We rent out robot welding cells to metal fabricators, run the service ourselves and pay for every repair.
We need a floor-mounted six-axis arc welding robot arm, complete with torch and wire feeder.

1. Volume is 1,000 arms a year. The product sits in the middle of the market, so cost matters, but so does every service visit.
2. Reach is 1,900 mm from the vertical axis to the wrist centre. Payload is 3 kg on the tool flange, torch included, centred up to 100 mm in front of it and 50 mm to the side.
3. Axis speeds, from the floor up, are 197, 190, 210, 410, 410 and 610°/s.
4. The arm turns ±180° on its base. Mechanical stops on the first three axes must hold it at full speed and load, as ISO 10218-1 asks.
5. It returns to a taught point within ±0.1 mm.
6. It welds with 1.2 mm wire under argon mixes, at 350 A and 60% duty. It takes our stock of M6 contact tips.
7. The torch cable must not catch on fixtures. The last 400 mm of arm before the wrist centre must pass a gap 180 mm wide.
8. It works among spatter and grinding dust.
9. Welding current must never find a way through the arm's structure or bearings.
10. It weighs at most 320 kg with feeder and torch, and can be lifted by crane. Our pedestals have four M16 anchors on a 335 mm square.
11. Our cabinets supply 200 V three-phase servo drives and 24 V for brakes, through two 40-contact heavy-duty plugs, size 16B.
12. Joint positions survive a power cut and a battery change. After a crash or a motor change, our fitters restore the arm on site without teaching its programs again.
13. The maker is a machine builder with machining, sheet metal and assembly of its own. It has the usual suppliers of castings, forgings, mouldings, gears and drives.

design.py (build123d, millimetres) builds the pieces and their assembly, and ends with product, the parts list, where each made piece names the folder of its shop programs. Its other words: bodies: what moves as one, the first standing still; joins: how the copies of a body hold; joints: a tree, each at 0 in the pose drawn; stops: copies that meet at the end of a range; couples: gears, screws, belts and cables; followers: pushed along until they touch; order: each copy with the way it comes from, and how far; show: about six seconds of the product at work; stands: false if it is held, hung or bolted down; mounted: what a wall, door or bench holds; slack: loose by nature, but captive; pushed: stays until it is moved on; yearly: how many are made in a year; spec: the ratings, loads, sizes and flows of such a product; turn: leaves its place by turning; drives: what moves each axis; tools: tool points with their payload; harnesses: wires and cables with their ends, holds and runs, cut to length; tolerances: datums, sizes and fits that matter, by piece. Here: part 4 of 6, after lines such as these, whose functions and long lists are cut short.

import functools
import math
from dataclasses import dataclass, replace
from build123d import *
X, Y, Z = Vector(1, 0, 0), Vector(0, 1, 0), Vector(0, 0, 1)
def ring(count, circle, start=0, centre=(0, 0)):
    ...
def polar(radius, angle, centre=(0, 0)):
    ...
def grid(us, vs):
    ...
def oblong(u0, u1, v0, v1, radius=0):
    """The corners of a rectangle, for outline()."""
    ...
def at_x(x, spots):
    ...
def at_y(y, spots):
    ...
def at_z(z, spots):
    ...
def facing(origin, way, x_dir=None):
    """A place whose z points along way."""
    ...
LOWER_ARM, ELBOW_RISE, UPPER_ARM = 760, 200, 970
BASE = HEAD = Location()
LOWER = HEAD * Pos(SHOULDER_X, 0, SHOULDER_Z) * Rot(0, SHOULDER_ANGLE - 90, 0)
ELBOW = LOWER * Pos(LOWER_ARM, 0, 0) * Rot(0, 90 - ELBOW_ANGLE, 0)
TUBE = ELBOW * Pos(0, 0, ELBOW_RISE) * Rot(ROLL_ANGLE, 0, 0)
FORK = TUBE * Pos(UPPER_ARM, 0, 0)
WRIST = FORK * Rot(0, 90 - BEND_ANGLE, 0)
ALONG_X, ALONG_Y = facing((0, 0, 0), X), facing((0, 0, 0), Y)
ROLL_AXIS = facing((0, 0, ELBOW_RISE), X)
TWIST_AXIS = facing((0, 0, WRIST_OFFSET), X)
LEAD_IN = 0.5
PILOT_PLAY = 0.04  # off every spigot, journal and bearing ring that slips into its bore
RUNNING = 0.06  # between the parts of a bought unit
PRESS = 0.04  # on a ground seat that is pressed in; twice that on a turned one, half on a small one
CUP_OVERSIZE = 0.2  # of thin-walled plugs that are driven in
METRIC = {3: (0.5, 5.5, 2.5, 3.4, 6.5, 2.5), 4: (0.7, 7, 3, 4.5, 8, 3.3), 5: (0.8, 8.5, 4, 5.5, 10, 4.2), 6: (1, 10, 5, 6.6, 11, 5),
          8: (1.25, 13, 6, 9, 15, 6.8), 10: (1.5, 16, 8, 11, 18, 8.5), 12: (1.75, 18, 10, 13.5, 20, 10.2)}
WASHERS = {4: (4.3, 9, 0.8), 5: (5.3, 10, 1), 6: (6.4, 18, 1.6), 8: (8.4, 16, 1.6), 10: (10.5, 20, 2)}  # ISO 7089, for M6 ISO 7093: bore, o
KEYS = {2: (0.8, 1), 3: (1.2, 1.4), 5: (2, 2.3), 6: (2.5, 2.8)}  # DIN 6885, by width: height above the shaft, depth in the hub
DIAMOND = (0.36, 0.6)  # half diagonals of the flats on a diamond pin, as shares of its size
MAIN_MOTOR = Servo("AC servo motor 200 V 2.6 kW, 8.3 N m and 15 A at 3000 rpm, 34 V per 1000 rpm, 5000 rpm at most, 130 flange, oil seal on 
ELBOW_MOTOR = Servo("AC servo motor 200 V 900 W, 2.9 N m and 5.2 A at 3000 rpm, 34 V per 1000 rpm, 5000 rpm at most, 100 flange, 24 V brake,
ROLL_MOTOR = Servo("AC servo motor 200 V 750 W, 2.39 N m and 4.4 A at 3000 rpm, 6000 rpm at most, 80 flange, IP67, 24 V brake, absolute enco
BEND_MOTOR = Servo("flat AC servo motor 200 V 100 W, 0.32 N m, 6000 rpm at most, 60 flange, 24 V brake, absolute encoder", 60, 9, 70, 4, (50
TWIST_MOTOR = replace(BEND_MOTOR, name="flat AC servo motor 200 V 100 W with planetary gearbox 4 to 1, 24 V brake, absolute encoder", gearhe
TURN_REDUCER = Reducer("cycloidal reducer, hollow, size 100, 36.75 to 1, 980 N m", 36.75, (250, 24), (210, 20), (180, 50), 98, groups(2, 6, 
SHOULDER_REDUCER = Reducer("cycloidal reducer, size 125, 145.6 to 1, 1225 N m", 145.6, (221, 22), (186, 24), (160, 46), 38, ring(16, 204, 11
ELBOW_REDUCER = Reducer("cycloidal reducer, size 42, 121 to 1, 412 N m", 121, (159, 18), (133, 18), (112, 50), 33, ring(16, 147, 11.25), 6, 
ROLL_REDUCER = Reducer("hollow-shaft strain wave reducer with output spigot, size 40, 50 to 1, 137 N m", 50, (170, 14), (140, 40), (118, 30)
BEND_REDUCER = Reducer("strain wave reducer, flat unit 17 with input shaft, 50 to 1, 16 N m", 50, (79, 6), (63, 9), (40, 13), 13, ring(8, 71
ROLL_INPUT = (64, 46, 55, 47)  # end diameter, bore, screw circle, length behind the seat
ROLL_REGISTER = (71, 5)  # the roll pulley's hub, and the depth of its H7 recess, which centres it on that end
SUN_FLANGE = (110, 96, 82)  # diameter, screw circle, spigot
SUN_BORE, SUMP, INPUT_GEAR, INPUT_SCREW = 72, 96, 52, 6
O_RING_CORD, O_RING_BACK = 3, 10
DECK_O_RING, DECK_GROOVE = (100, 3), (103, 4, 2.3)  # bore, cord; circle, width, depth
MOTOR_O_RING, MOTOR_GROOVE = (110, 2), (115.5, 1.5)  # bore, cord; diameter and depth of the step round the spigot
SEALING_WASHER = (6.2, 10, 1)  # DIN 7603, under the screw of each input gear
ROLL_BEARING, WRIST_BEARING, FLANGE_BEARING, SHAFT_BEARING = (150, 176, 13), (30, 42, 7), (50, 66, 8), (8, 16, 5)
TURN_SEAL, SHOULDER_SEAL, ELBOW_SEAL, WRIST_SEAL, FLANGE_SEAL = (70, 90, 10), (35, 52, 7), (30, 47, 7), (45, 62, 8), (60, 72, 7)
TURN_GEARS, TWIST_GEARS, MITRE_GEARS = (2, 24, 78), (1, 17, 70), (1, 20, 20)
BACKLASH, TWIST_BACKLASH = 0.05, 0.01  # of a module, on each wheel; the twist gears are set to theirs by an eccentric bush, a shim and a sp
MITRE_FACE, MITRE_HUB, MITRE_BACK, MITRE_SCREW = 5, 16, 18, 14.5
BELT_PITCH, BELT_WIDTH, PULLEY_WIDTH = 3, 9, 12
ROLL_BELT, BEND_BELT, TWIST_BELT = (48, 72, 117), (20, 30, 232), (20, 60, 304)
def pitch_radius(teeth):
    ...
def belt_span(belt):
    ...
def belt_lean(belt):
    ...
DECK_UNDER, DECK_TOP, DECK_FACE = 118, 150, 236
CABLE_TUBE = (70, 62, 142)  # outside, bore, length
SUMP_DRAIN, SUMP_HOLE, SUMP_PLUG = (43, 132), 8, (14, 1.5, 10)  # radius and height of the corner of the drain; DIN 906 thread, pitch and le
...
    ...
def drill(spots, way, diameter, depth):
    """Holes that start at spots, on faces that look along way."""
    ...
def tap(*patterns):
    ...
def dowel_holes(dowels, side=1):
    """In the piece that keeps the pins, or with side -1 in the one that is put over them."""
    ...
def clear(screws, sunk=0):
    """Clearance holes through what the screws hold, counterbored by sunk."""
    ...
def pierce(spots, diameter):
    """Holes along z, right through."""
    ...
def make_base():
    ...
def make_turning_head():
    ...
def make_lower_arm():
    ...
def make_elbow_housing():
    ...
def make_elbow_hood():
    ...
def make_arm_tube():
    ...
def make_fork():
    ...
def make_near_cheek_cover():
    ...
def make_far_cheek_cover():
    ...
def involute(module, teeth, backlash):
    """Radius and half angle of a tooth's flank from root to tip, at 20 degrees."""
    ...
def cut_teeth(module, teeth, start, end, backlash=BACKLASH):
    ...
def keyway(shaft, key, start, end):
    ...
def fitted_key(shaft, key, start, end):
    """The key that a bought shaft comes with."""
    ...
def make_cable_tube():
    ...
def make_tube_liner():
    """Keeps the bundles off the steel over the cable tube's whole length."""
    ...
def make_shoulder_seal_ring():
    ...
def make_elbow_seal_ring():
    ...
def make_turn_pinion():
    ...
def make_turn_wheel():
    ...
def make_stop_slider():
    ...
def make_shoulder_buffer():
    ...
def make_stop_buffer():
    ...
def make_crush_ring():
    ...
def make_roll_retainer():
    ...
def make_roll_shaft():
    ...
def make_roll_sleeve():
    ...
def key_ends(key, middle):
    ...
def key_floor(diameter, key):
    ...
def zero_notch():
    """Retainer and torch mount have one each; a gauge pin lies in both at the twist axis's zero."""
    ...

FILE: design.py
def make_bearing_retainer():
    with BuildPart() as retainer:
        spin(RETAINER_PROFILE)
        pierce(RETAINER_SPOTS, RETAINER_SCREWS.clearance)
        drill(at_z(RETAINER_THICK, RETAINER_SPOTS), Z, *RETAINER_COUNTERBORE)
        slab(zero_notch(), Z, 0, RETAINER_THICK, Mode.SUBTRACT)
    return retainer.part


def make_cable_guide():
    with BuildPart() as guide:
        spin(CABLE_GUIDE_PROFILE)
    return guide.part


def make_torch_mount():
    with BuildPart() as mount:
        spin(TORCH_MOUNT_PROFILE)
        clear(MOUNT_SCREWS)
        tap(INSULATOR_SCREWS)
        dowel_holes(FLANGE_DOWEL, -1)
        dowel_holes(MOUNT_DOWEL)
        slab(zero_notch(), Z, 0, MOUNT_BAND, Mode.SUBTRACT)
        drill(at_z(MOUNT_LENGTH, MOUNT_FLUTES), Z, MOUNT_FLUTE, MOUNT_LENGTH - MOUNT_BAND - 4)
    return mount.part


def make_insulating_flange():
    with BuildPart() as flange:
        spin(INSULATING_FLANGE_PROFILE)
        clear(INSULATOR_SCREWS, INSULATING_FLANGE[2])
        tap(INSERTS)
        dowel_holes(MOUNT_DOWEL, -1)
        dowel_holes(SENSOR_DOWEL)
    return flange.part


def make_neck_nut():
    with BuildPart() as nut:
        spin(NECK_NUT_PROFILE)
        block(-NUT_FLATS / 2, NUT_FLATS / 2, -NUT_FLATS, NUT_FLATS, 0, NECK_NUT_LENGTH, Mode.INTERSECT)
    return nut.part


def neck_key(width, start, end, mode=Mode.ADD):
    """Lies on the side that the neck is bent to."""
    block(-width / 2, width / 2, -NECK_COLLAR[0] / 2, -TORCH_NECK / 2 + (-0.6 if mode == Mode.ADD else 1), start, end, mode)


def make_neck_collar():
    """Brazed on in the bending jig; its notch takes the sensor's key, so that every neck points the same way."""
    with BuildPart() as collar:
        spin(NECK_COLLAR_PROFILE)
        neck_key(NECK_KEY[0], 0, NECK_KEY[1] + 0.5, Mode.SUBTRACT)
    return collar.part


def thrust_ring_face():
    opening = TORCH_NECK + 0.5
    with BuildSketch() as sketch:
        Circle(THRUST_RING[0] / 2)
        Circle(opening / 2, mode=Mode.SUBTRACT)
        Rectangle(THRUST_RING[0], opening, align=(Align.MIN, Align.CENTER), mode=Mode.SUBTRACT)
        fillet(sketch.vertices().group_by(Axis.X)[-1], 1)
    return sketch.face()


def make_thrust_ring():
    """Keeps the nut off the live collar. It is open on one side, so that it goes on after the collar is brazed."""
    face = thrust_ring_face()
    with BuildPart() as washer:
        slab(face, Z, 0, THRUST_RING[1])
    return washer.part


def swan_neck(outside, inside, start=0, beyond=0):
    with BuildPart() as tube:
        with BuildLine() as path:
            Line((0, 0, start), (0, 0, TORCH_STRAIGHT))
            bend = TangentArc((0, 0, TORCH_STRAIGHT), (NECK_END * Pos(0, 0, -TORCH_END)).position, tangent=Z)
            Line(bend @ 1, (NECK_END * Pos(0, 0, beyond)).position)
        with BuildSketch(Plane.XY.offset(start)):
            Circle(outside / 2)
            Circle(inside / 2, mode=Mode.SUBTRACT)
        sweep(path=path.wire())
    return tube.part


def make_torch_neck():
    with BuildPart() as neck:
        add(swan_neck(TORCH_NECK, TORCH_NECK - 2 * TORCH_WALL))
        chamfer([end.outer_wire().edge() for end in neck.faces().filter_by(GeomType.PLANE)], NECK_LEAD_IN)
        rod(NECK_THREAD[0], -NECK_THREAD[1] - RUN_OUT, 0, NECK_END, Mode.SUBTRACT)
    return neck.part


def make_neck_sleeve():
    return swan_neck(NECK_SLEEVE, TORCH_NECK, NECK_NUT_Z + NUT_FLOOR - TORCH_START)


def make_neck_liner():
    """Guides the wire from the torch cable to the contact tip; the gas flows round it."""
    return swan_neck(*LINER, SWIVEL[1] - POWER_PIN[3] + 1 - TORCH_START, DIFFUSER_LENGTH - TIP_SHANK)


def make_gas_diffuser():
    with BuildPart() as diffuser:
        spin(DIFFUSER_PROFILE)
        for way in (X, Y):
            drill([way * 8 + Z * GAS_HOLE_Z], way, GAS_HOLE, 16)
        drill([(DIFFUSER_NOSE / 2, 0, LINER_SCREW_Z)], X, 3, DIFFUSER_NOSE / 2)
        for side in (-1, 1):  # spanner flats
            block(*sorted((side * (DIFFUSER + 1) / 2, side * DIFFUSER)), -DIFFUSER, DIFFUSER, COLLAR_Z, GAS_HOLE_Z, Mode.SUBTRACT)
    return diffuser.part


def make_nozzle_seat():
    with BuildPart() as seat:
        spin(NOZZLE_SEAT_PROFILE)
    return seat.part


def make_nozzle_insulator():
    with BuildPart() as insulator:
        spin(INSULATOR_PROFILE)
    return insulator.part


def make_gas_nozzle():
    with BuildPart() as nozzle:
        spin(NOZZLE_PROFILE)
    return nozzle.part


# ---------------------------------------------------------------- sheet metal
def panel_face(panel):
    with BuildSketch() as sketch:
        add(outline(panel.corners))
        for diameter, spots in [*panel.holes, *panel.taps]:
            with Locations(*spots):
                Circle(diameter / 2, mode=Mode.SUBTRACT)
        for window in panel.windows:
            add(outline(window), mode=Mode.SUBTRACT)
        for opening in panel.openings:
            add(wrap(opening), mode=Mode.SUBTRACT)
    return sketch.face()


def folded(sheet):
    """The web on z = 0 with its flanges bent up square, at a radius of one thickness."""
    t = sheet.thickness
    with BuildPart() as part:
        slab(panel_face(sheet.web), Z, 0, t)
        for start, end, flange in sheet.flanges:
            along = Vector(*end) - Vector(*start)
            edge = facing(start, Z, along.normalized())
            revolve(edge * Plane.XZ.location * outline(oblong(0, along.length, 0, t)), Axis(Vector(*start) + Z * 2 * t, -along), 90)
            extrude(edge * Pos(0, -t, 2 * t) * Plane.XZ.location * panel_face(flange), t, dir=-edge.y_axis.direction)
    return part.part


def make_connector_panel():
    return folded(CONNECTOR_PANEL)


def make_box_lid():
    return folded(BOX_LID)


def make_tie_bar():
    return folded(TIE_BAR)


def make_cable_comb():
    """Keeps the welding bundle in the turn axis apart from the servo trunk beside it."""
    return folded(CABLE_COMB)


def make_cable_post():
    return folded(CABLE_POST)


def make_cable_cover():
    return folded(ARM_COVER)


def make_clamp_plate():
    return folded(ARM_CLAMP_PLATE)


def make_rear_plate():
    return folded(ELBOW_REAR_PLATE)


def make_elbow_hatch():
    return folded(ELBOW_HATCH)


def make_feeder_bracket():
    return folded(FEEDER_BRACKET)


def make_feeder_insulator():
    return folded(FEEDER_INSULATOR)


def make_motor_plate():
    return folded(SLOTTED_PLATE)


def make_roll_motor_plate():
    return folded(ROLL_PLATE)


def make_belt_cover():
    """One of two halves round the roll sleeve; with them off, the belt is put on, seen and tensioned."""
    return folded(BELT_COVER)


def stop_keeper_face():
    with BuildSketch() as keeper:
        add(along_track(KEEPER_WIDTH, KEEPER_HALF, 4))
        add(along_track(HORN_WIDTH + 2, HORN_HALF + SLIDER_TRAVEL + BUFFER_GIVE, 2), mode=Mode.SUBTRACT)
    return keeper.face()


def make_stop_keeper():
    with BuildPart() as keeper:
        slab(stop_keeper_face(), Z, 0, KEEPER_SHEET)
        pierce(KEEPER_SPOTS, KEEPER_SCREWS.clearance)
    return keeper.part


def make_tube_hatch():
    return folded(TUBE_COVER)


def make_belt_guard():
    """Shuts the window through which a wrist motor is plugged in, between the bay and the other motor's belt."""
    return folded(BELT_GUARD)


def cheek_gasket_face():
    with BuildSketch() as gasket:
        add(wrap(CHEEK, 2))
        add(wrap(CHEEK, FORK_WALL + 1), mode=Mode.SUBTRACT)
        with Locations(*COVER_SPOTS):
            Circle(5)
            Circle(NEAR_COVER_SCREWS.clearance / 2, mode=Mode.SUBTRACT)
    return gasket.face()


def make_cheek_gasket():
    with BuildPart() as gasket:
        slab(cheek_gasket_face(), Z, 0, GASKET)
    return gasket.part


def make_conduit_outlet():
    """Each bundle goes in through a slit; its conduit is pushed in after it, until the rib catches."""
    half = OUTLET_THICK / 2
    with BuildPart() as outlet:
        slab(outline(OUTLET_SECTION), Y, -CLAMP_BLOCK[0] / 2, CLAMP_BLOCK[0] / 2)
        for lane in CONDUIT_LANES:
            axis = OUTLET_BORES * facing(Y * lane, -X)
            rod(CONDUIT, CONDUIT_RIB - half, half, axis, Mode.SUBTRACT)
            rod(CONDUIT - CONDUIT_RIB, -half, half, axis, Mode.SUBTRACT)
            with Locations(axis * Pos(lane, 0)):
                Box(CONDUIT, OUTLET_SLIT, OUTLET_THICK + 1, mode=Mode.SUBTRACT)
        pierce([(0, 0)], HOOD_CLAMP_SCREW.clearance)
        drill([Z * HOOD_CLAMP_SCREW.grip], -Z, HOOD_CLAMP_SCREW.counterbore, 40)
    return outlet.part


def make_battery_board():
    with BuildPart() as board:
        slab(outline(oblong(-BOARD[0] / 2, BOARD[0] / 2, -BOARD[1] / 2, BOARD[1] / 2)), Z, 0, BOARD[2])
        pierce(BOARD_SPOTS, BOARD_HOLE)
    return board.part


# ---------------------------------------------------------------- bought: motors and reducers
def square(side, corner):
    return outline(oblong(-side / 2, side / 2, -side / 2, side / 2, corner))


def motor_case(motor):
    """The square with its corners cut back for the flange screws."""
    return square(motor.side, -motor.side * (0.3 if motor.large else 0.14))


def motor_flange(motor):
    slab(square(motor.side, -motor.side * 0.05), Z, -motor.flange, 0)
    spin([(0, 0), (motor.spigot[0] - PILOT_PLAY, 0), (motor.spigot[0] - PILOT_PLAY, motor.spigot[1], -LEAD_IN), (0, motor.spigot[1])])
    drill(at_z(0, motor.spots), Z, METRIC[motor.screw][3] if motor.large else motor.screw, motor.flange)


def motor_shaft(motor, start):
    diameter, length = motor.shaft
    spin([(0, start), (diameter, start), (diameter, length, -LEAD_IN), (0, length)])
    if motor.large:
        fitted_key(diameter, motor.key, 12, length - 3)
        drill([Z * length], Z, INPUT_SCREW, 14)
    else:
        fitted_key(diameter, motor.key, length - PULLEY_WIDTH + 1, length - 1)


def servo_stator(motor):
    front, back = motor.ends[:2]
    with BuildPart() as stator:
        slab(motor_case(motor), Z, back, front)
        if not motor.gearhead:
            motor_flange(motor)
        rod(motor.side / 2 + 1, back + 5, front - motor.flange, mode=Mode.SUBTRACT)
        rod(motor.shaft[0] + RUNNING, back, 10, mode=Mode.SUBTRACT)
    return stator.part


def servo_rotor(motor):
    front, back = motor.ends[:2]
    with BuildPart() as rotor:
        rod(motor.side / 2, back + 5.1, front - motor.flange - 0.1)
        if motor.gearhead:
            rod(motor.shaft[0], motor.ends[2] - 6, front + 7)
        else:
            motor_shaft(motor, motor.ends[2] - 6)
        rod(motor.side * 0.6, back - 5, back - 2)  # brake disc
        rod(motor.cap * 0.6, motor.ends[2] - 6, motor.ends[2] - 4)  # code disc
    return rotor.part


def servo_brake(motor):
    with BuildPart() as brake:
        slab(motor_case(motor), Z, motor.ends[2], motor.ends[1])
        if motor.sealed:
            socket = facing(*motor.sockets[0])
            rod(motor.side / 5 + 8, -18, -12, socket)
            rod(max(motor.side / 5 - 3, 12), -12, 0, socket)
        rod(motor.side * 0.6 + 2, motor.ends[1] - 5.2, motor.ends[1], mode=Mode.SUBTRACT)
        rod(motor.shaft[0] + 2, motor.ends[2], motor.ends[1], mode=Mode.SUBTRACT)
    return brake.part

def servo_encoder(motor):
    front, back = motor.ends[2:]
    with BuildPart() as encoder:
        spin([(motor.cap - 8, front), (motor.cap, front), (motor.cap, back, 3), (0, back), (0, front - 9), (motor.cap - 8, front - 9)])
        if motor.sealed:
            rod(12, -14, 0, facing(*motor.sockets[1]))
        else:
            for mouth, _ in motor.sockets:
                block(mouth.X - 7, mouth.X + 7, -5, 5, mouth.Z, back)
    return encoder.part


def make_twist_gearhead():
    with BuildPart() as case:
        slab(motor_case(TWIST_MOTOR), Z, -TWIST_MOTOR.gearhead, 0)
        motor_flange(TWIST_MOTOR)
        rod(41, -TWIST_MOTOR.gearhead, -6, mode=Mode.SUBTRACT)
        rod(TWIST_MOTOR.shaft[0] + RUNNING, -6, 10, mode=Mode.SUBTRACT)
    return case.part


def make_twist_carrier():
    with BuildPart() as carrier:
        rod(40, 0.1 - TWIST_MOTOR.gearhead, -6.1)
        motor_shaft(TWIST_MOTOR, -7)
        rod(TWIST_MOTOR.shaft[0] + 1, -TWIST_MOTOR.gearhead, 8 - TWIST_MOTOR.gearhead, mode=Mode.SUBTRACT)
    return carrier.part


def race(diameter, start, end):
    """The line along which case and output of a reducer run on each other, with the vee of its bearing."""
    middle, vee = (start + end) / 2, min((end - start) / 4, 5)
    return [(diameter, start), (diameter, middle - vee), (diameter + 2 * vee, middle), (diameter, middle + vee), (diameter, end)]


def o_ring_bore(unit):
    return unit.body[0] - 5


def cycloidal_case(unit):
    (flange, thick), body, back, top = unit.flange, unit.body[0] - PILOT_PLAY, -unit.body[1], unit.output[1] - 10
    groove = [(body, -O_RING_BACK - 2), (o_ring_bore(unit), -O_RING_BACK - 2), (o_ring_bore(unit), 2 - O_RING_BACK), (body, 2 - O_RING_BACK)]
    with BuildPart() as case:
        spin([(body, back, -1), *groove, (body, 0), (flange, 0, -1), (flange, thick, -LEAD_IN), (body, thick), (body, top, -1), *race(unit.output[0] + RUNNING, back, top)[::-1]])
        pierce(unit.spots, METRIC[unit.screw][3])
    return case.part


def cycloidal_output(unit, screws, dowel_at=None, hollow=False):
    diameter, face, back = unit.output[0] - PILOT_PLAY, unit.output[1], -unit.body[1]
    inside = [(SUMP, face), (SUMP, face - 8), *race(unit.bore, back + 10, face - 8)[::-1]] if hollow else [(0, face), (0, face - 6), (unit.bore, face - 6)]
    with BuildPart() as output:
        spin([*race(diameter, back, face - 10), (diameter, face, -LEAD_IN), *inside, (unit.bore, back)])
        if hollow:
            rod(SUN_FLANGE[0] + 2, back, back + 10, mode=Mode.SUBTRACT)
        drill(at_z(face, unit.out_spots), Z, screws.size, screws.thread_depth)
        if dowel_at:
            drill([(dowel_at, 0, face)], Z, SHOULDER_DOWEL.size, SHOULDER_DOWEL.length / 2)
    return output.part


def make_turn_sun():
    face, journal = TURN_SEAT - TURN_GEAR_Z, TURN_REDUCER.bore - RUNNING
    with BuildPart() as sun:
        spin([(SUN_BORE, face - 6), (SUN_FLANGE[2] - PILOT_PLAY, face - 6, -LEAD_IN), (SUN_FLANGE[2] - PILOT_PLAY, face), (SUN_FLANGE[0], face), (SUN_FLANGE[0], face + 13.9),
              *race(journal, face + 13.9, TURN_REDUCER.output[1] - 7.9)[:-1], (journal, TURN_REDUCER.output[1] - 8.1), (SUN_BORE, TURN_REDUCER.output[1] - 8.1)])
        drill(at_z(face, ring(6, SUN_FLANGE[1])), -Z, TURN_WHEEL_SCREWS.size, TURN_WHEEL_SCREWS.thread_depth)
    return sun.part


def input_gear(motor, seal, teeth):
    (shaft, length), start, end = motor.shaft, motor.spigot[1] + 2, motor.shaft[1] + INPUT_GEAR
    with BuildPart() as gear:
        spin([(shaft, start), (seal[0], start), (seal[0], length + 14, -2), (1.5 * (teeth + 2), length + 14), (1.5 * (teeth + 2), end), (6.6, end), (6.6, length), (shaft, length)])
        cut_teeth(1.5, teeth, end - 18, end)
        keyway(shaft, motor.key, start, length)
    return gear.part


def make_roll_reducer_case():
    unit = ROLL_REDUCER
    (flange, thick), body, back = unit.flange, unit.body[0] - PILOT_PLAY, -unit.body[1]
    with BuildPart() as case:
        spin([(ROLL_INPUT[0] + RUNNING, back), (body, back, -1), (body, 0), (flange, 0, -1), (flange, thick, -1), (body, thick), (body, 24, -1),
              *race(unit.output[0] + RUNNING, -28, 24)[::-1], (ROLL_INPUT[0] + RUNNING, -28)])
        pierce(unit.spots, METRIC[unit.screw][3])
    return case.part


def make_roll_reducer_output():
    unit, diameter = ROLL_REDUCER, ROLL_REDUCER.output[0] - PILOT_PLAY
    with BuildPart() as output:
        spin([(diameter, -27), *race(diameter, -28, 24)[1:], (diameter, unit.output[1], -LEAD_IN), (unit.bore, unit.output[1]), (unit.bore, -12), (101, -12), (101, -27)])
        drill(at_z(unit.output[1], unit.out_spots), Z, ROLL_OUTPUT_SCREWS.size, ROLL_OUTPUT_SCREWS.thread_depth)
    return output.part


def make_roll_wave_generator():
    end, hollow, circle, back = ROLL_INPUT
    with BuildPart() as shaft:
        spin([(hollow, -back), (end - PILOT_PLAY / 2, -back, -LEAD_IN), (end - PILOT_PLAY / 2, -27.9), (100, -27.9), (100, -12.1), (ROLL_REDUCER.bore - 1, -12.1), (ROLL_REDUCER.bore - 1, 28), (hollow, 28)])
        drill(at_z(-back, ring(6, circle)), -Z, ROLL_PULLEY_SCREWS.size, ROLL_PULLEY_SCREWS.thread_depth)
    return shaft.part


def make_bend_reducer_case():
    unit = BEND_REDUCER
    (flange, thick), body = unit.flange, unit.body[0] - PILOT_PLAY
    with BuildPart() as case:
        spin([(8 + RUNNING, -13), (28, -13, -1), (30, -10), (62, -10, -1), (62, -thick), (flange, -thick, -LEAD_IN), (flange, 0), (body, 0), (body, unit.body[1], -LEAD_IN),
              *race(unit.output[0] + RUNNING, -6, unit.body[1])[::-1], (8 + RUNNING, -6)])
        pierce(unit.spots, METRIC[unit.screw][3])
    return case.part


def make_bend_reducer_output():
    unit, diameter = BEND_REDUCER, BEND_REDUCER.output[0] - PILOT_PLAY
    with BuildPart() as output:
        spin([(diameter, -5.5), *race(diameter, -6, unit.body[1])[1:], (diameter, unit.output[1], -LEAD_IN), (0, unit.output[1]), (0, 1), (37, 1), (37, -5.5)])
        drill(at_z(unit.output[1], unit.out_spots), Z, BEND_OUTPUT_SCREWS.size, BEND_OUTPUT_SCREWS.thread_depth)
    return output.part


def make_bend_wave_generator():
    end = BEND_SEAT - PULLEY_Y - PULLEY_WIDTH
    with BuildPart() as shaft:
        spin([(0, end), (8, end, -LEAD_IN), (8, -5.9), (36, -5.9), (36, 0.5), (0, 0.5)])
        fitted_key(SHAFT, SHAFT_KEY[0], end + 1, end + PULLEY_WIDTH - 1)
    return shaft.part


# ---------------------------------------------------------------- bought: belts, gears, bearings, seals
def pulley(teeth, hole, key=SHAFT_KEY[0], hub=0, flanges=(0, PULLEY_WIDTH - 1)):
    """With a groove, the keyway and the set screw over it toward +x; one with a hub is centred by its recess, and screwed on by its face."""
    tips = 2 * pitch_radius(teeth) - 0.76
    groove = [(tips / 2, -1.15), (tips / 2 - 1.3, -0.6), (tips / 2 - 1.3, 0.6), (tips / 2, 1.15)]
    with BuildPart() as wheel:
        slab(outline([polar(r, 360 * k / teeth + math.degrees(u / r)) for k in range(teeth) for r, u in groove]), Z, 1, PULLEY_WIDTH - 1)
        for start in flanges:
            rod(tips + 4, start, start + 1)
        if hub:
            rod(ROLL_REGISTER[0], PULLEY_WIDTH, hub + ROLL_REGISTER[1])
            bore(hub + ROLL_REGISTER[1], [(ROLL_INPUT[0], hub)])
            pierce(ring(6, ROLL_INPUT[2]), ROLL_PULLEY_SCREWS.clearance)
        else:
            drill([(tips / 2 + 1, 0, PULLEY_WIDTH / 2)], X, 3, tips / 2)
            keyway(hole, key, 0, PULLEY_WIDTH)
        pierce([(0, 0)], hole)
    return wheel.part


def toothed_belt(belt):
    """Round the motor pulley at the origin and the driven one on +x."""
    span, (small, large), lean = belt_span(belt), map(pitch_radius, belt[:2]), belt_lean(belt)
    run, wrapped = span * math.cos(math.radians(lean)), large * math.radians(180 + 2 * lean)

    def spot(along, out):
        if along < run:
            return polar(along, lean, polar(small + out, 90 + lean))
        if along < run + wrapped:
            return polar(large + out, 90 + lean - math.degrees((along - run) / large), (span, 0))
        if along < 2 * run + wrapped:
            return polar(along - run - wrapped, 180 - lean, polar(large + out, -90 - lean, (span, 0)))
        return polar(small + out, -90 - lean - math.degrees((along - 2 * run - wrapped) / small))

    tooth = [(-1, -0.36), (-0.45, -1.5), (0.45, -1.5), (1, -0.36)]
    inside = outline([spot((k + 0.5) * BELT_PITCH + u, out) for k in range(belt[2]) for u, out in tooth])
    with BuildPart() as loop:
        slab(Face(wrap([(0, 0, small + 0.8), (span, 0, large + 0.8)]).outer_wire(), [inside.outer_wire()]), Z, (PULLEY_WIDTH - BELT_WIDTH) / 2, (PULLEY_WIDTH + BELT_WIDTH) / 2)
    return loop.part


def make_mitre_gear():
    """The cones' apex is the origin; the teeth are those of the spur gear on the back cone."""
    module, teeth = MITRE_GEARS[:2]
    pitch, slant = module * teeth / 2, math.sqrt(2)
    toe = 1 - MITRE_FACE / (pitch * slant)

    def on_back_cone(r, angle):
        return Vector(*polar(r / slant, angle), 2 * pitch - r / slant)

    flank = involute(module, teeth * slant, TWIST_BACKLASH)
    (root, _), (tip, tip_half) = flank[0], flank[-1]
    sides = [(r, half * slant) for r, half in flank + [(tip + 0.5, tip_half - 0.6)]]
    gap = [on_back_cone(r, half) for r, half in sides] + [on_back_cone(r, 360 / teeth - half) for r, half in sides[::-1]]
    crown, heel = on_back_cone(tip, 0), on_back_cone(root - 0.6, 0)
    with BuildPart() as space:
        loft([Face(Wire.make_polygon([Vector(p.X, p.Y, p.Z) * (level / p.Z) for p in gap])) for level in (pitch / 2, pitch * 1.3)], ruled=True)
    with BuildPart() as gear:
        spin([(8, heel.Z * toe), (2 * heel.X * toe, heel.Z * toe), (2 * crown.X * toe, crown.Z * toe), (2 * crown.X, crown.Z), (2 * heel.X, heel.Z), (MITRE_HUB, heel.Z), (MITRE_HUB, MITRE_BACK, -1), (8, MITRE_BACK)])
        with PolarLocations(0, teeth):
            add(space.part, mode=Mode.SUBTRACT)
        drill([(MITRE_HUB / 2, 0, MITRE_SCREW)], X, 3, MITRE_HUB / 2)
        keyway(SHAFT, SHAFT_KEY[0], 0, MITRE_BACK)
    return gear.part


def bearing_ring(size, outer):
    """One ring, the inner with the balls or rollers drawn as a vee, the outer with the groove for them."""
    inner, outside, width = size
    middle, vee = (inner + outside) / 2, (outside - inner) / 6
    with BuildPart() as part:
        if outer:
            spin([(middle + vee, 0), (outside - PILOT_PLAY, 0, -0.3), (outside - PILOT_PLAY, width, -0.3), (middle + vee, width),
                  (middle + vee, 0.7 * width), (middle + 2 * vee, width / 2), (middle + vee, 0.3 * width)])
        else:
            spin([(inner, 0, -0.3), (middle - vee, 0), (middle - vee, 0.3 * width), (middle + vee - RUNNING, 0.3 * width), (middle + 2 * vee - RUNNING, width / 2),
                  (middle + vee - RUNNING, 0.7 * width), (middle - vee, 0.7 * width), (middle - vee, width), (inner, width, -0.3)])
    return part.part


def lip_seal(size):
    """The open side, toward +z, faces the grease."""
    shaft, outside, width = size
    with BuildPart() as seal:
        spin([(shaft + 3, 0), (outside, 0, -LEAD_IN), (outside, width, -LEAD_IN), (outside - 3, width), (outside - 3, 2), (shaft + 5, 2), (shaft + 5, width - 0.5), (shaft + 3, width - 0.5), (shaft, 0.7 * width)])
    return seal.part


def o_ring(inside, cord=O_RING_CORD):
    with BuildPart() as part:
        Torus((inside + cord) / 2, cord / 2)
    return part.part


def plain(profile):
    with BuildPart() as part:
        spin(profile)
    return part.part


# ---------------------------------------------------------------- bought: fasteners, fittings, welding gear
def hexagon(flats):
    return outline(ring(6, flats / math.cos(math.radians(30))))


@functools.cache
def cap_screw(size, length):
    head, key = METRIC[size][1:3]
    with BuildPart() as screw:
        spin([(0, -length), (size, -length, -min(0.12 * size, 0.6)), (size, 0), (head, 0), (head, size, -0.1 * size), (0, size)])
        slab(hexagon(key), Z, 0.45 * size, size, Mode.SUBTRACT)
    return screw.part


def set_screw(size, length):
    with BuildPart() as screw:
        spin([(0, -length), (size, -length, -0.12 * size), (size, 0), (0, 0)])
        slab(hexagon(size / 2), Z, -size / 2, 0, Mode.SUBTRACT)
    return screw.part


def parallel_key(diameter, key, middle):
    with BuildPart() as part:
        slab(wrap(key_ends(key, middle)), X, key_floor(diameter, key), key_floor(diameter, key) + key[0])
    return part.part


@functools.cache
def dowel_pin(size, length):
    return plain([(0, 0), (size, 0, -size / 10), (size, length, -size / 10), (0, length)])


@functools.cache
def diamond_pin(size, length):
    """Its proud half is relieved along x, toward the pilot or round pin, so that it only sets the angle."""
    with BuildPart() as pin:
        add(dowel_pin(size + PRESS / 2, length))
        head = disc(size - PILOT_PLAY / 2) & outline([polar(size * share, 90 * k) for k, share in enumerate(DIAMOND * 2)])
        slab(disc(2 * size) - head, Z, length / 2 - LEAD_IN, length, Mode.SUBTRACT)
    return pin.part


@functools.cache
def flat_washer(size):
    return plain(oblong(*WASHERS[size][:2], 0, WASHERS[size][2]))


def make_sump_plug():
    with BuildPart() as stopper:
        spin([(0, -SUMP_PLUG[2]), (SUMP_PLUG[0], -SUMP_PLUG[2], -1), (SUMP_PLUG[0], 0), (0, 0)])
        slab(hexagon(7), Z, -5, 0, Mode.SUBTRACT)
    return stopper.part


def make_grommet():
    inside, hole, lip, thick = GROMMET
    return plain([(inside, -BAY_WALL - thick, 2), (hole - 1, -BAY_WALL - thick), (hole + 2, -BAY_WALL), (hole, -BAY_WALL), (hole, 0), (lip, 0), (lip, thick, 2), (inside, thick, 3)])


def make_sleeve_bush():
    (outside, inside), (socket, lip) = ROLL_SLEEVE[:2], END_BUSH
    return plain([(outside + PRESS, -socket), (outside + 4, -socket), (outside + 4, lip, 1), (inside - 2, lip, 2.5), (inside - 2, 0), (outside + PRESS, 0)])


def make_nut():
    with BuildPart() as nut:
        slab(hexagon(8), Z, 0, 4.7)
        pierce([(0, 0)], 5)
    return nut.part


def grease_fitting(nipple):
    with BuildPart() as fitting:
        rod(6, -GREASE_THREAD, 0)
        slab(hexagon(7), Z, 0, 3)
        if nipple:
            spin([(0, 3), (4.5, 3), (4.5, 6), (6.5, 7.5), (4, 10), (0, 10)])
    return fitting.part


def p_clip(size):
    """The screw is at the origin, the loop toward +x."""
    with BuildPart() as clip:
        block(-7, size / 2 + CLIP_REACH, -6, 6, 0, CLIP_TAB)
        slab(disc(size + 2 * CLIP_BAND, clip_centre(size)[::2]), Y, -7, 7)
        slab(disc(size, clip_centre(size)[::2]), Y, -7, 7, Mode.SUBTRACT)
        pierce([(0, 0)], 5.3)
    return clip.part


def split_clamp(conduit, lanes, spots):
    length, width, height = CLAMP_BLOCK
    with BuildPart() as clamp:
        slab(outline(oblong(-width / 2, width / 2, -length / 2, length / 2, 3)), Z, 0, height)
        drill(at_x(width, grid(lanes, (CONDUIT_RISE,))), X, conduit, 2 * width)
        pierce(spots, ARM_CLAMP_SCREWS.clearance)
        drill(at_z(height, spots), Z, 9.5, CLAMP_SUNK)
    return clamp.part


def make_rear_gland():
    with BuildPart() as gland:
        spin([(0, 0), (REAR_PORT, 0), (REAR_PORT, 12, -1), (0, 12)])
        for side, bundle in zip((-1, 1), REAR_BUNDLES):
            pierce(grid((side * REAR_PITCH / 2,), (-REAR_PITCH / 2, REAR_PITCH / 2)), bundle)
    return gland.part


def make_heavy_socket():
    with BuildPart() as socket:
        slab(outline(oblong(-21.5, 21.5, -56.5, 56.5, 4)), Z, 0, SOCKET_FLANGE)
        slab(outline(oblong(-21, 21, -46, 46, 5)), Z, SOCKET_FLANGE, 28)
        for v in (-30, 30):  # the pivots of its locking levers
            slab(disc(10, (v, 14)), X, -28.5, 28.5)
        slab(outline(oblong(-17, 17, -40, 40, 3)), Z, -18, 0)
        slab(outline(oblong(-18, 18, -43, 43, 3)), Z, 16, 28, Mode.SUBTRACT)
        pierce(HEAVY_SPOTS, 4.5)
    return socket.part


def round_socket(diameter, hole):
    with BuildPart() as socket:
        slab(wrap([(-SOCKET_EARS, 0, 5), (0, 0, diameter / 2 + 3), (SOCKET_EARS, 0, 5), (0, 0, diameter / 2 + 3)]), Z, 0, SOCKET_FLANGE)
        spin([(0, -18), (diameter - 2, -18, -1), (diameter - 2, 0), (diameter, 0), (diameter, 22, -1), (hole, 22), (hole, 6), (0, 6)])
        pierce(ring(2, 2 * SOCKET_EARS), 4.5)
    return socket.part


def make_feeder_frame():
    (x, z), wire = FEEDER_DISC_AT, ELBOW_RISE
    axis = facing((x, 0, z), Y)
    with BuildPart() as frame:
        spin([(0, FEEDER_FACE - 5), (60, FEEDER_FACE - 5, 3), (66, FEEDER_FACE), (FEEDER_DISC - 16, FEEDER_FACE, 5), (FEEDER_DISC - 16, -14), (0, -14)], axis)
        rod(30, FEEDER_FACE - 9, FEEDER_FACE, axis * Pos(*polar(46, -50)))
        for spot in ring(5, 104, 10):
            rod(8, FEEDER_FACE - 3, FEEDER_FACE, axis * Pos(*spot))
        block(x - 62, x - 28, FEEDER_FACE - 4, FEEDER_FACE, z - 3, z + 3)
        heel, toe, sole = *FEEDER_FOOT[:2], SHELF_Z + INSULATOR
        slab(outline([(heel, sole), (toe, sole), (toe, z - 50), (x - 16, z - 50), (x - 16, sole + 34, 8), (heel + 34, sole + 22), (heel, sole + 8)]), Y, *FEEDER_FOOT[2:])
        rod(56, z, FEEDER_MOTOR_FOOT, Pos(*FEEDER_MOTOR_AT))
        slab(outline([(FEEDER_INLET_X + 40, 150, 8), (FEEDER_OUTLET_X - 12, 150, 8), (FEEDER_OUTLET_X - 12, 244, 8), (-190, 244), (-190, 304, 8), (FEEDER_INLET_X, 304, 8), (FEEDER_INLET_X, wire - 14, 8)]), Y, -15, -8)
        block(FEEDER_INLET_X - 6, -196, -8, 10, 268, 302)  # pressure arm
        outlet = FEEDER_OUTLET_X - POWER_PIN[3]
        for start, end in ((FEEDER_INLET_X, -228), (-126, outlet)):  # wire inlet and torch outlet
            rod(24, start, end, ROLL_AXIS)
        rod(26, outlet, FEEDER_OUTLET_X, ROLL_AXIS, Mode.SUBTRACT)
        rod(POWER_PIN[0], outlet - POWER_PIN[2] - 2, outlet, ROLL_AXIS, Mode.SUBTRACT)
        block(VALVE_BLOCK[0], FEEDER_TERMINAL[0], -50, FEEDER_TERMINAL[3], FEEDER_TERMINAL[4], 166)
        block(*FEEDER_TERMINAL)
        block(-100, VALVE_BLOCK[0], -50, -14, 140, 166)
        for spot in at_y(-8, FEED_ROLLS):
            rod(10, 0, 14, facing(spot, Y))
        rod(FEEDER_SPIGOT, FEEDER_MOTOR_FOOT - 21, FEEDER_MOTOR_FOOT, Pos(*FEEDER_MOTOR_AT), Mode.SUBTRACT)
        for screws in (FEEDER_SCREWS, *FEEDER_STUDS):
            drill(screws.spots, screws.way, screws.size, screws.thread_depth)
    return frame.part


def make_feeder_band():
    with BuildPart() as band:
        spin([(FEEDER_DISC - 16, FEEDER_FACE + 5), (FEEDER_DISC, FEEDER_FACE + 5, 3), (FEEDER_DISC, -78), (FEEDER_DISC - 16, -78)], facing(*at_y(0, [FEEDER_DISC_AT]), Y))
    return band.part


def make_feeder_valve():
    with BuildPart() as valve:
        slab(outline(oblong(*VALVE_BLOCK[:2], *VALVE_BLOCK[4:], 4)), Y, *VALVE_BLOCK[2:4])
        slab(outline(oblong(*JUNCTION_BOX[:2], *JUNCTION_BOX[4:], 5)), Y, *JUNCTION_BOX[2:4])
        rod(VALVE_STUD.size, -VALVE_STUD.length, 0, facing(VALVE_STUD.spots[0], X))
    return valve.part


def make_shock_sensor():
    """Its power core, from the stem to the collar's seat, is insulated from its case and from the nut's thread."""
    end, nose, spigot = MOUNT_LENGTH + SENSOR_LENGTH, NECK_NUT_Z + SENSOR_NOSE, INSULATING_FLANGE[1] - PILOT_PLAY
    with BuildPart() as sensor:
        spin([(GAS_WAY, SENSOR_STEM[1]), *race(SENSOR_STEM[0] - 6, SENSOR_STEM[1], SWIVEL[2]), (SENSOR_STEM[0], SWIVEL[2] + 1), (SENSOR_STEM[0], SENSOR_Z - 4), (spigot, SENSOR_Z - 4, -LEAD_IN), (spigot, SENSOR_Z),
              (SENSOR + 2, SENSOR_Z), (SENSOR - 1, SENSOR_Z + 3), (SENSOR - 1, end - 20), (SENSOR, end - 19), (SENSOR, end, 6), (46, end + 2), (40, NECK_NUT_Z - 1), (NUT_THREAD[0], NECK_NUT_Z - 1),
              (NUT_THREAD[0], nose, -1), (TORCH_NECK + 0.1, nose, -LEAD_IN), (TORCH_NECK + 0.1, TORCH_START - 1), (GAS_WAY, TORCH_START - 1)])
        neck_key(NECK_KEY[0] - PILOT_PLAY / 2, nose, nose + NECK_KEY[1])
        rod(TORCH_NECK + 1.6 * NECK_O_RING[1], NECK_O_RING_Z - 0.7 * NECK_O_RING[1], NECK_O_RING_Z + 0.7 * NECK_O_RING[1], mode=Mode.SUBTRACT)
        clear(SENSOR_SCREWS, 12)
        dowel_holes(SENSOR_DOWEL, -1)
    return sensor.part


def make_sensor_swivel():
    """Turns freely on the sensor's stem and passes current, gas and the contact's two poles, so that the torch cable isn't wound up."""
    diameter, start, end = SWIVEL
    with BuildPart() as swivel:
        spin([(POWER_PIN[0], start), (diameter, start, -1), (diameter, end, -1), *race(SENSOR_STEM[0] - 6 + RUNNING, SENSOR_STEM[1], end)[::-1], (GAS_WAY, SENSOR_STEM[1] - RUNNING),
              (GAS_WAY, start + POWER_PIN[2] + 2), (POWER_PIN[0], start + POWER_PIN[2] + 2)])
        rod(SWIVEL_SOCKET[1], start, start + SWIVEL_SOCKET[2], Pos(0, SWIVEL_SOCKET[0]))
        for side in (-1, 1):
            block(*sorted((side * SWIVEL_FLATS[0] / 2, side * diameter)), -diameter, diameter, start, start + SWIVEL_FLATS[1], Mode.SUBTRACT)
    return swivel.part


def make_power_pin():
    """Takes the cone fitting on each end of the torch cable; gas and liner go through its bore."""
    size, _, length, outside = POWER_PIN
    with BuildPart() as pin:
        spin([(0, -length), (size, -length, -0.7), (size, 8), (22, 8, -1), (22, outside, -1), (0, outside)])
        slab(hexagon(19), Z, 0, 8)
        pierce([(0, 0)], GAS_WAY)
    return pin.part

# ---------------------------------------------------------------- the screws of each body
BODY_SCREWS = {
    "base": [PANEL_SCREWS, LID_SCREWS, SOCKET_SCREWS, BOARD_SCREWS, BATTERY_SCREW, TIE_BAR_SCREWS, COMB_SCREWS, BASE_EARTH, TURN_OUTPUT_SCREWS, KEEPER_SCREWS],
    "head": [TURN_CASE_SCREWS, TURN_MOTOR_SCREWS, POST_SCREWS, POST_CLIP_SCREW, SHOULDER_CASE_SCREWS, SHOULDER_MOTOR_SCREWS],
    "turn sun": [TURN_WHEEL_SCREWS],
    "shoulder rotor": [SHOULDER_GEAR_SCREW],
    "lower arm": [SHOULDER_OUTPUT_SCREWS, ELBOW_OUTPUT_SCREWS, ARM_CLAMP_SCREWS, CLAMP_PLATE_SCREWS, ARM_CLIP_SCREWS, ARM_EARTH],
    "elbow": [ELBOW_CASE_SCREWS, ELBOW_MOTOR_SCREWS, ROLL_RETAINER_SCREWS, ROLL_CASE_SCREWS, REAR_PLATE_SCREWS, HOOD_SCREWS, HOOD_CLAMP_SCREW, ELBOW_HATCH_SCREWS,
              BRACKET_SCREWS, FEEDER_SCREWS, FEEDER_CLIP_SCREW, ROLL_PLATE_SCREWS, ROLL_MOTOR_SCREWS, BELT_COVER_SCREWS, STOP_BOSS_SCREWS],
    "elbow rotor": [ELBOW_GEAR_SCREW],
    "roll input": [ROLL_PULLEY_SCREWS],
    "upper arm": [ROLL_OUTPUT_SCREWS, TUBE_SCREWS, TUBE_HATCH_SCREWS, FORK_SCREWS, NEAR_COVER_SCREWS, FAR_COVER_SCREWS, BEND_PLATE_SCREWS, TWIST_PLATE_SCREWS,
                  BEND_MOTOR_SCREWS, TWIST_MOTOR_SCREWS, BEND_CASE_SCREWS, TRUNNION_SCREWS, NEAR_GUARD_SCREWS, FAR_GUARD_SCREWS],
    "wrist": [BEND_OUTPUT_SCREWS, RETAINER_SCREWS],
    "flange": [MOUNT_SCREWS, INSULATOR_SCREWS, SENSOR_SCREWS],
}
ALL_SCREWS = [screws for patterns in BODY_SCREWS.values() for screws in patterns]


def seats(screws):
    return [screws.link * facing(head, screws.way) for head in screws.heads]


def fitted(kind):
    return [seat * up(screws.stack - screws.grip) * cap_screw(screws.size, screws.length) for screws in ALL_SCREWS if screws.kind == kind for seat in seats(screws)]


def washers(screws):
    return [seat * flat_washer(screws.size) for seat in seats(screws)]


def pinned(*patterns):
    return [place * dowel_pin(dowels.size, dowels.length) for dowels in patterns for place in dowels.places]


def up(distance):
    return Pos(0, 0, distance)


if __name__ == "__main__":
    OVER = Rot(180, 0, 0)
    RADIAL = Rot(0, 90, 0)
    BARREL = WRIST * TWIST_AXIS
    main_stator, main_rotor, main_brake, main_encoder = [part(MAIN_MOTOR) for part in (servo_stator, servo_rotor, servo_brake, servo_encoder)]
    small_pulley, mitre_gear, motor_plate, clamp_plate = pulley(BEND_BELT[0], SHAFT), make_mitre_gear(), make_motor_plate(), make_clamp_plate()
    weld_clip, heavy_socket, grub = p_clip(WELD_BUNDLE), make_heavy_socket(), set_screw(3, 3)
    shaft_inner, shaft_outer = bearing_ring(SHAFT_BEARING, False), bearing_ring(SHAFT_BEARING, True)
    nipple, drain_plug, cheek_gasket = grease_fitting(True), grease_fitting(False), make_cheek_gasket()
    standoff, sealing_washer = plain(oblong(3, STANDOFF[0], 0, STANDOFF[1])), plain(oblong(*SEALING_WASHER[:2], -SEALING_WASHER[2], 0))
    buffer, shoulder_buffer, turn_buffer, crush_ring = make_stop_buffer(), make_shoulder_buffer(), plain(oblong(TURN_BUFFER[1], TURN_BUFFER[0], 0, TURN_BUFFER[2])), make_crush_ring()
    core_plug = plain([(0, 0), (CORE_PLUG[0] + CUP_OVERSIZE, 0, 1), (CORE_PLUG[0] + CUP_OVERSIZE, CORE_PLUG[1]), (CORE_PLUG[0] - 3, CORE_PLUG[1]), (CORE_PLUG[0] - 3, 1.5), (0, 1.5)])
    insert = plain([(SENSOR_SCREWS.size, -INSERT[1]), (INSERT[0], -INSERT[1], -LEAD_IN), (INSERT[0], 0), (SENSOR_SCREWS.size, 0)])
    key, power_pin, sleeve_bush, belt_cover, belt_guard, nozzle_insulator = parallel_key(*MITRE_KEYSEAT), make_power_pin(), make_sleeve_bush(), make_belt_cover(), make_belt_guard(), make_nozzle_insulator()
    bush_end = 0.2 - BUSH_FLANGE[1] - BRACKET_SHEET
    insulating_bush = plain([(6.2, bush_end), (8.8, bush_end), (8.8, -BUSH_FLANGE[1]), (BUSH_FLANGE[0], -BUSH_FLANGE[1]), (BUSH_FLANGE[0], 0), (6.2, 0)])
    feed_roll = plain([(0, 15), (10, 15), (10, 0), (39, 0), (39, 7), (37, 8), (39, 9), (39, 14), (14, 14), (14, 20, 2), (0, 20)])
    stud = [(0, -LATCH_STUD.length), (LATCH_STUD.size, -LATCH_STUD.length), (LATCH_STUD.size, 0)]
    shaft_bearings, key_top = [WRIST_SHAFT * up(x) for x in SHAFT_BEARING_X], SHAFT / 2 + KEYS[SHAFT_KEY[0]][0]
    grub_places = [(ROLL_PINION, PULLEY_WIDTH / 2, ROLL_MOTOR.shaft[0] / 2 + KEYS[ROLL_MOTOR.key][0]), *[(wheel, PULLEY_WIDTH / 2, key_top) for wheel in (BEND_PINION, BEND_WHEEL, TWIST_PINION)],
                   (TWIST_WHEEL, PULLEY_WIDTH / 2, PULLEY_SEAT / 2 + KEYS[PULLEY_KEY[0]][0]), (CROSS_SHAFT, MITRE_SCREW, key_top), (WRIST_SHAFT, MITRE_SCREW, key_top), (TORCH_HEAD, LINER_SCREW_Z, LINER[0] / 2),
                   (CAP_PLACE * ECCENTRIC_LOCK, ECCENTRIC_SCREW, (ECCENTRIC_STEM - PILOT_PLAY) / 2)]
    assembly = Compound(children=[
        BASE * make_base(),  # Base-1
        BASE * up(DECK_UNDER) * make_cable_tube(),  # Cable tube-1
        BASE * up(DECK_UNDER + CABLE_TUBE[2]) * make_tube_liner(),  # Tube liner-1
        BASE * facing(SUMP_MOUTH - Y, Y) * make_sump_plug(),  # Sump plug-1
        BASE * Rot(0, 0, TRACK_ANGLE) * make_stop_slider(),  # Stop slider-1
        *[BASE * Pos(*spot, TRACK_FLOOR) * turn_buffer for spot in TURN_BUFFER_SPOTS],  # Turn buffer
        *[BASE * Pos(*spot, TRACK_FLOOR) * crush_ring for spot in CRUSH_RING_SPOTS],  # Crush ring
        BASE * up(TRACK_TOP) * make_stop_keeper(),  # Stop keeper-1
        BASE * ALONG_X * up(TIE_BAR_X) * make_tie_bar(),  # Tie bar-1
        BASE * up(DECK_UNDER - INSULATOR) * make_cable_comb(),  # Cable comb-1
        PANEL_PLACE * make_connector_panel(),  # Connector panel-1
        *[PANEL_PLACE * Pos(*spot, PANEL) * heavy_socket for spot in HEAVY_SOCKETS],  # Controller socket
        PANEL_PLACE * Pos(*WELD_SOCKET[:2], PANEL) * round_socket(WELD_SOCKET[2], 13),  # Welding socket-1
        PANEL_PLACE * Pos(*FEEDER_SOCKET[:2], PANEL) * round_socket(FEEDER_SOCKET[2], 15),  # Feeder socket-1
        PANEL_PLACE * Pos(*GAS_SOCKET[:2], PANEL) * round_socket(GAS_SOCKET[2], 6),  # Gas union-1
        LID_PLACE * make_box_lid(),  # Box lid-1
        *[BOARD_PLACE * Pos(*spot, -STANDOFF[1]) * standoff for spot in BOARD_SPOTS],  # Standoff
        BOARD_PLACE * make_battery_board(),  # Battery board-1
        BATTERY_CLIP * p_clip(BATTERY[0]),  # Battery clip-1
        BATTERY_CLIP * facing(clip_centre(BATTERY[0]), Y) * plain(oblong(0, BATTERY[0], -BATTERY[1] / 2, BATTERY[1] / 2)),  # Battery-1
        BATTERY_CLIP * up(CLIP_TAB) * make_nut(),  # Nut M5-1
        TURN_UNIT * cycloidal_case(TURN_REDUCER),  # Turn reducer case-1
        TURN_UNIT * cycloidal_output(TURN_REDUCER, TURN_OUTPUT_SCREWS, hollow=True),  # Turn reducer carrier-1
        TURN_UNIT * make_turn_sun(),  # Turn reducer sun-1
        TURN_UNIT * up(-O_RING_BACK) * o_ring(o_ring_bore(TURN_REDUCER)),  # Turn O-ring-1
        BASE * up(DECK_TOP - DECK_GROOVE[2] / 2) * o_ring(*DECK_O_RING),  # Deck O-ring-1
        TURN_DRIVE * up(MOTOR_GROOVE[1] / 2) * o_ring(*MOTOR_O_RING),  # Motor O-ring-1
        HEAD * up(TURN_GEAR_Z) * make_turn_wheel(),  # Turn wheel-1
        TURN_DRIVE * make_turn_pinion(),  # Turn pinion-1
        TURN_DRIVE * Pos(MAIN_MOTOR.shaft[0] / 2 + KEYS[MAIN_MOTOR.key][0] + 6, 0, TURN_PINION_SCREW) * RADIAL * set_screw(5, 6),  # Set screw M5-1
        HEAD * make_turning_head(),  # Turning head-1
        HEAD * up(GEAR_ROOM_TOP + TURN_SEAL[2]) * OVER * lip_seal(TURN_SEAL),  # Turn seal-1
        *[drive * main_stator for drive in (TURN_DRIVE, SHOULDER_DRIVE)],  # Main motor stator
        *[drive * main_rotor for drive in (TURN_DRIVE, SHOULDER_DRIVE)],  # Main motor rotor
        *[drive * main_brake for drive in (TURN_DRIVE, SHOULDER_DRIVE)],  # Main motor brake
        *[drive * main_encoder for drive in (TURN_DRIVE, SHOULDER_DRIVE)],  # Main motor encoder
        *[seats(port)[0] * nipple for port in (TURN_NIPPLE, SHOULDER_NIPPLE, ELBOW_NIPPLE)],  # Grease nipple
        *[seats(port)[0] * drain_plug for port in (SHOULDER_DRAIN, ELBOW_DRAIN, TWIST_PORT)],  # Drain plug
        *[seats(stud)[0] * shoulder_buffer for stud in SHOULDER_BUFFERS],  # Shoulder buffer
        *[seats(stud)[0] * buffer for stud in ELBOW_BUFFERS],  # Stop buffer
        HEAD * up(POST_Z) * make_cable_post(),  # Cable post-1
        HEAD_GLAND * plain(GLAND_PROFILE),  # Conduit gland-1
        *[place * weld_clip for place in (POST_CLIP, *ARM_CLIPS, FEEDER_CLIP)],  # Cable clip
        SHOULDER_UNIT * cycloidal_case(SHOULDER_REDUCER),  # Shoulder reducer case-1
        SHOULDER_OUTPUT * cycloidal_output(SHOULDER_REDUCER, SHOULDER_OUTPUT_SCREWS, SHOULDER_DOWEL.spots[0].X),  # Shoulder reducer carrier-1
        SHOULDER_DRIVE * input_gear(MAIN_MOTOR, SHOULDER_SEAL, 15),  # Shoulder input gear-1
        SHOULDER_UNIT * up(-O_RING_BACK) * o_ring(o_ring_bore(SHOULDER_REDUCER)),  # Shoulder O-ring-1
        SHOULDER_DRIVE * up(MAIN_MOTOR.spigot[1] + 1) * make_shoulder_seal_ring(),  # Shoulder seal ring-1
        SHOULDER_DRIVE * up(MAIN_MOTOR.spigot[1] + 4) * lip_seal(SHOULDER_SEAL),  # Shoulder seal-1
        *[seats(screw)[0] * sealing_washer for screw in (SHOULDER_GEAR_SCREW, ELBOW_GEAR_SCREW)],  # Sealing washer
        LOWER * make_lower_arm(),  # Lower arm-1
        *[LOWER * facing(spot, Y) * core_plug for spot in at_y(ARM_INNER - CORE_PLUG[1], CORE_HOLES)],  # Core plug
        TRUNK_CLAMP * split_clamp(TRUNK_CONDUIT, [0], CLAMP_SPOTS[0]),  # Trunk clamp-1
        TWIN_CLAMP * split_clamp(CONDUIT, CONDUIT_LANES, CLAMP_SPOTS[1]),  # Conduit clamp-1
        LOWER * facing(Y * COVER_TOP, Y) * make_cable_cover(),  # Cable cover-1
        LOWER * facing((CLAMP_PLATE_X[0], COVER_TOP, 0), -Y) * clamp_plate,  # Clamp plate-1
        LOWER * facing((CLAMP_PLATE_X[1], PLATE_TOP, 0), Y, -X) * clamp_plate,  # Clamp plate-2
        ELBOW * make_elbow_housing(),  # Elbow housing-1
        ELBOW_UNIT * cycloidal_case(ELBOW_REDUCER),  # Elbow reducer case-1
        ELBOW_OUTPUT * cycloidal_output(ELBOW_REDUCER, ELBOW_OUTPUT_SCREWS, ELBOW_DOWEL.spots[0].X - LOWER_ARM),  # Elbow reducer carrier-1
        ELBOW_DRIVE * input_gear(ELBOW_MOTOR, ELBOW_SEAL, 14),  # Elbow input gear-1
        ELBOW_UNIT * up(-O_RING_BACK) * o_ring(o_ring_bore(ELBOW_REDUCER)),  # Elbow O-ring-1
        ELBOW_DRIVE * up(ELBOW_MOTOR.spigot[1] + 1) * make_elbow_seal_ring(),  # Elbow seal ring-1
        ELBOW_DRIVE * up(ELBOW_MOTOR.spigot[1] + 4) * lip_seal(ELBOW_SEAL),  # Elbow seal-1
        ELBOW_DRIVE * servo_stator(ELBOW_MOTOR),  # Elbow motor stator-1
        ELBOW_DRIVE * servo_rotor(ELBOW_MOTOR),  # Elbow motor rotor-1
        ELBOW_DRIVE * servo_brake(ELBOW_MOTOR),  # Elbow motor brake-1
        ELBOW_DRIVE * servo_encoder(ELBOW_MOTOR),  # Elbow motor encoder-1
        CONDUIT_OUTLET * make_conduit_outlet(),  # Conduit outlet-1
        ELBOW * make_elbow_hood(),  # Elbow hood-1
        ELBOW * facing(Y * (CHIN_FACE + HATCH), -Y) * make_elbow_hatch(),  # Elbow hatch-1
        ELBOW * ALONG_X * up(ROLL_REAR - REAR_PLATE) * make_rear_plate(),  # Rear plate-1
        *[BELT_COVER_PLACE * side * belt_cover for side in (up(-HATCH), OVER)],  # Belt cover
        REAR_GLAND * make_rear_gland(),  # Rear gland-1
        ROLL_UNIT * make_roll_reducer_case(),  # Roll reducer case-1
        ROLL_OUTPUT * make_roll_reducer_output(),  # Roll reducer output-1

        ROLL_WHEEL * up(ROLL_SEAT - ROLL_PULLEY_X) * make_roll_wave_generator(),  # Roll wave generator-1
        ROLL_WHEEL * pulley(ROLL_BELT[1], ROLL_INPUT[1], hub=ROLL_HUB, flanges=[PULLEY_WIDTH - 1]),  # Roll pulley-1
        ROLL_PINION * pulley(ROLL_BELT[0], ROLL_MOTOR.shaft[0], ROLL_MOTOR.key, flanges=[0]),  # Roll motor pulley-1
        ROLL_LOOP * toothed_belt(ROLL_BELT),  # Roll belt-1
        ROLL_CASE * servo_stator(ROLL_MOTOR),  # Roll motor stator-1
        ROLL_PINION * up(ROLL_MOTOR_X - ROLL_PULLEY_X) * servo_rotor(ROLL_MOTOR),  # Roll motor rotor-1
        ROLL_CASE * servo_brake(ROLL_MOTOR),  # Roll motor brake-1
        ROLL_CASE * servo_encoder(ROLL_MOTOR),  # Roll motor encoder-1
        ROLL_DRIVE * make_roll_motor_plate(),  # Roll motor plate-1
        *[drive * motor_plate for drive in (BEND_DRIVE, TWIST_DRIVE)],  # Motor plate
        *[hub * Pos(tip + 3, 0, along) * RADIAL * grub for hub, along, tip in grub_places],  # Set screw M3
        TUBE * ALONG_X * up(ROLL_BEARING_X) * bearing_ring(ROLL_BEARING, True),  # Roll bearing outer-1
        TUBE * ALONG_X * up(ROLL_BEARING_X) * bearing_ring(ROLL_BEARING, False),  # Roll bearing inner-1
        ELBOW * ROLL_AXIS * up(ROLL_FRONT) * make_roll_retainer(),  # Roll retainer-1
        TUBE * make_roll_shaft(),  # Roll shaft-1
        TUBE * ALONG_X * up(ROLL_SLEEVE[2]) * make_roll_sleeve(),  # Roll sleeve-1
        *[TUBE * facing(X * x, way) * sleeve_bush for x, way in zip(ROLL_SLEEVE[2:], (-X, X))],  # Sleeve bush
        TUBE * make_arm_tube(),  # Arm tube-1
        TUBE * up(TUBE_PAD_Z - HATCH) * make_tube_hatch(),  # Tube hatch-1
        FORK * make_fork(),  # Fork-1
        *[FORK * facing(Y * y, -Y) * cheek_gasket for y in (-FORK_HALF, FORK_HALF + GASKET)],  # Cheek gasket
        *[FORK * facing((x, y, z), -Y) * belt_guard for (x, z), y in ((BEND_MOTOR_AT, -CHEEK_FLOOR), (TWIST_MOTOR_AT, CHEEK_FLOOR + HATCH))],  # Belt guard
        FORK * facing((SLOT_START, 0, GROMMET_Z), X) * make_grommet(),  # Bay grommet-1
        FORK * make_near_cheek_cover(),  # Near cheek cover-1
        FORK * make_far_cheek_cover(),  # Far cheek cover-1
        BEND_DRIVE * servo_stator(BEND_MOTOR),  # Bend motor stator-1
        BEND_PINION * up(MOTOR_SEAT - PULLEY_Y) * servo_rotor(BEND_MOTOR),  # Bend motor rotor-1
        BEND_DRIVE * servo_brake(BEND_MOTOR),  # Bend motor brake-1
        BEND_DRIVE * servo_encoder(BEND_MOTOR),  # Bend motor encoder-1
        *[place * small_pulley for place in (BEND_PINION, TWIST_PINION)],  # Wrist motor pulley
        BEND_LOOP * toothed_belt(BEND_BELT),  # Bend belt-1
        BEND_WHEEL * pulley(BEND_BELT[1], SHAFT),  # Bend pulley-1
        BEND_UNIT * make_bend_reducer_case(),  # Bend reducer case-1
        BEND_OUTPUT * make_bend_reducer_output(),  # Bend reducer output-1
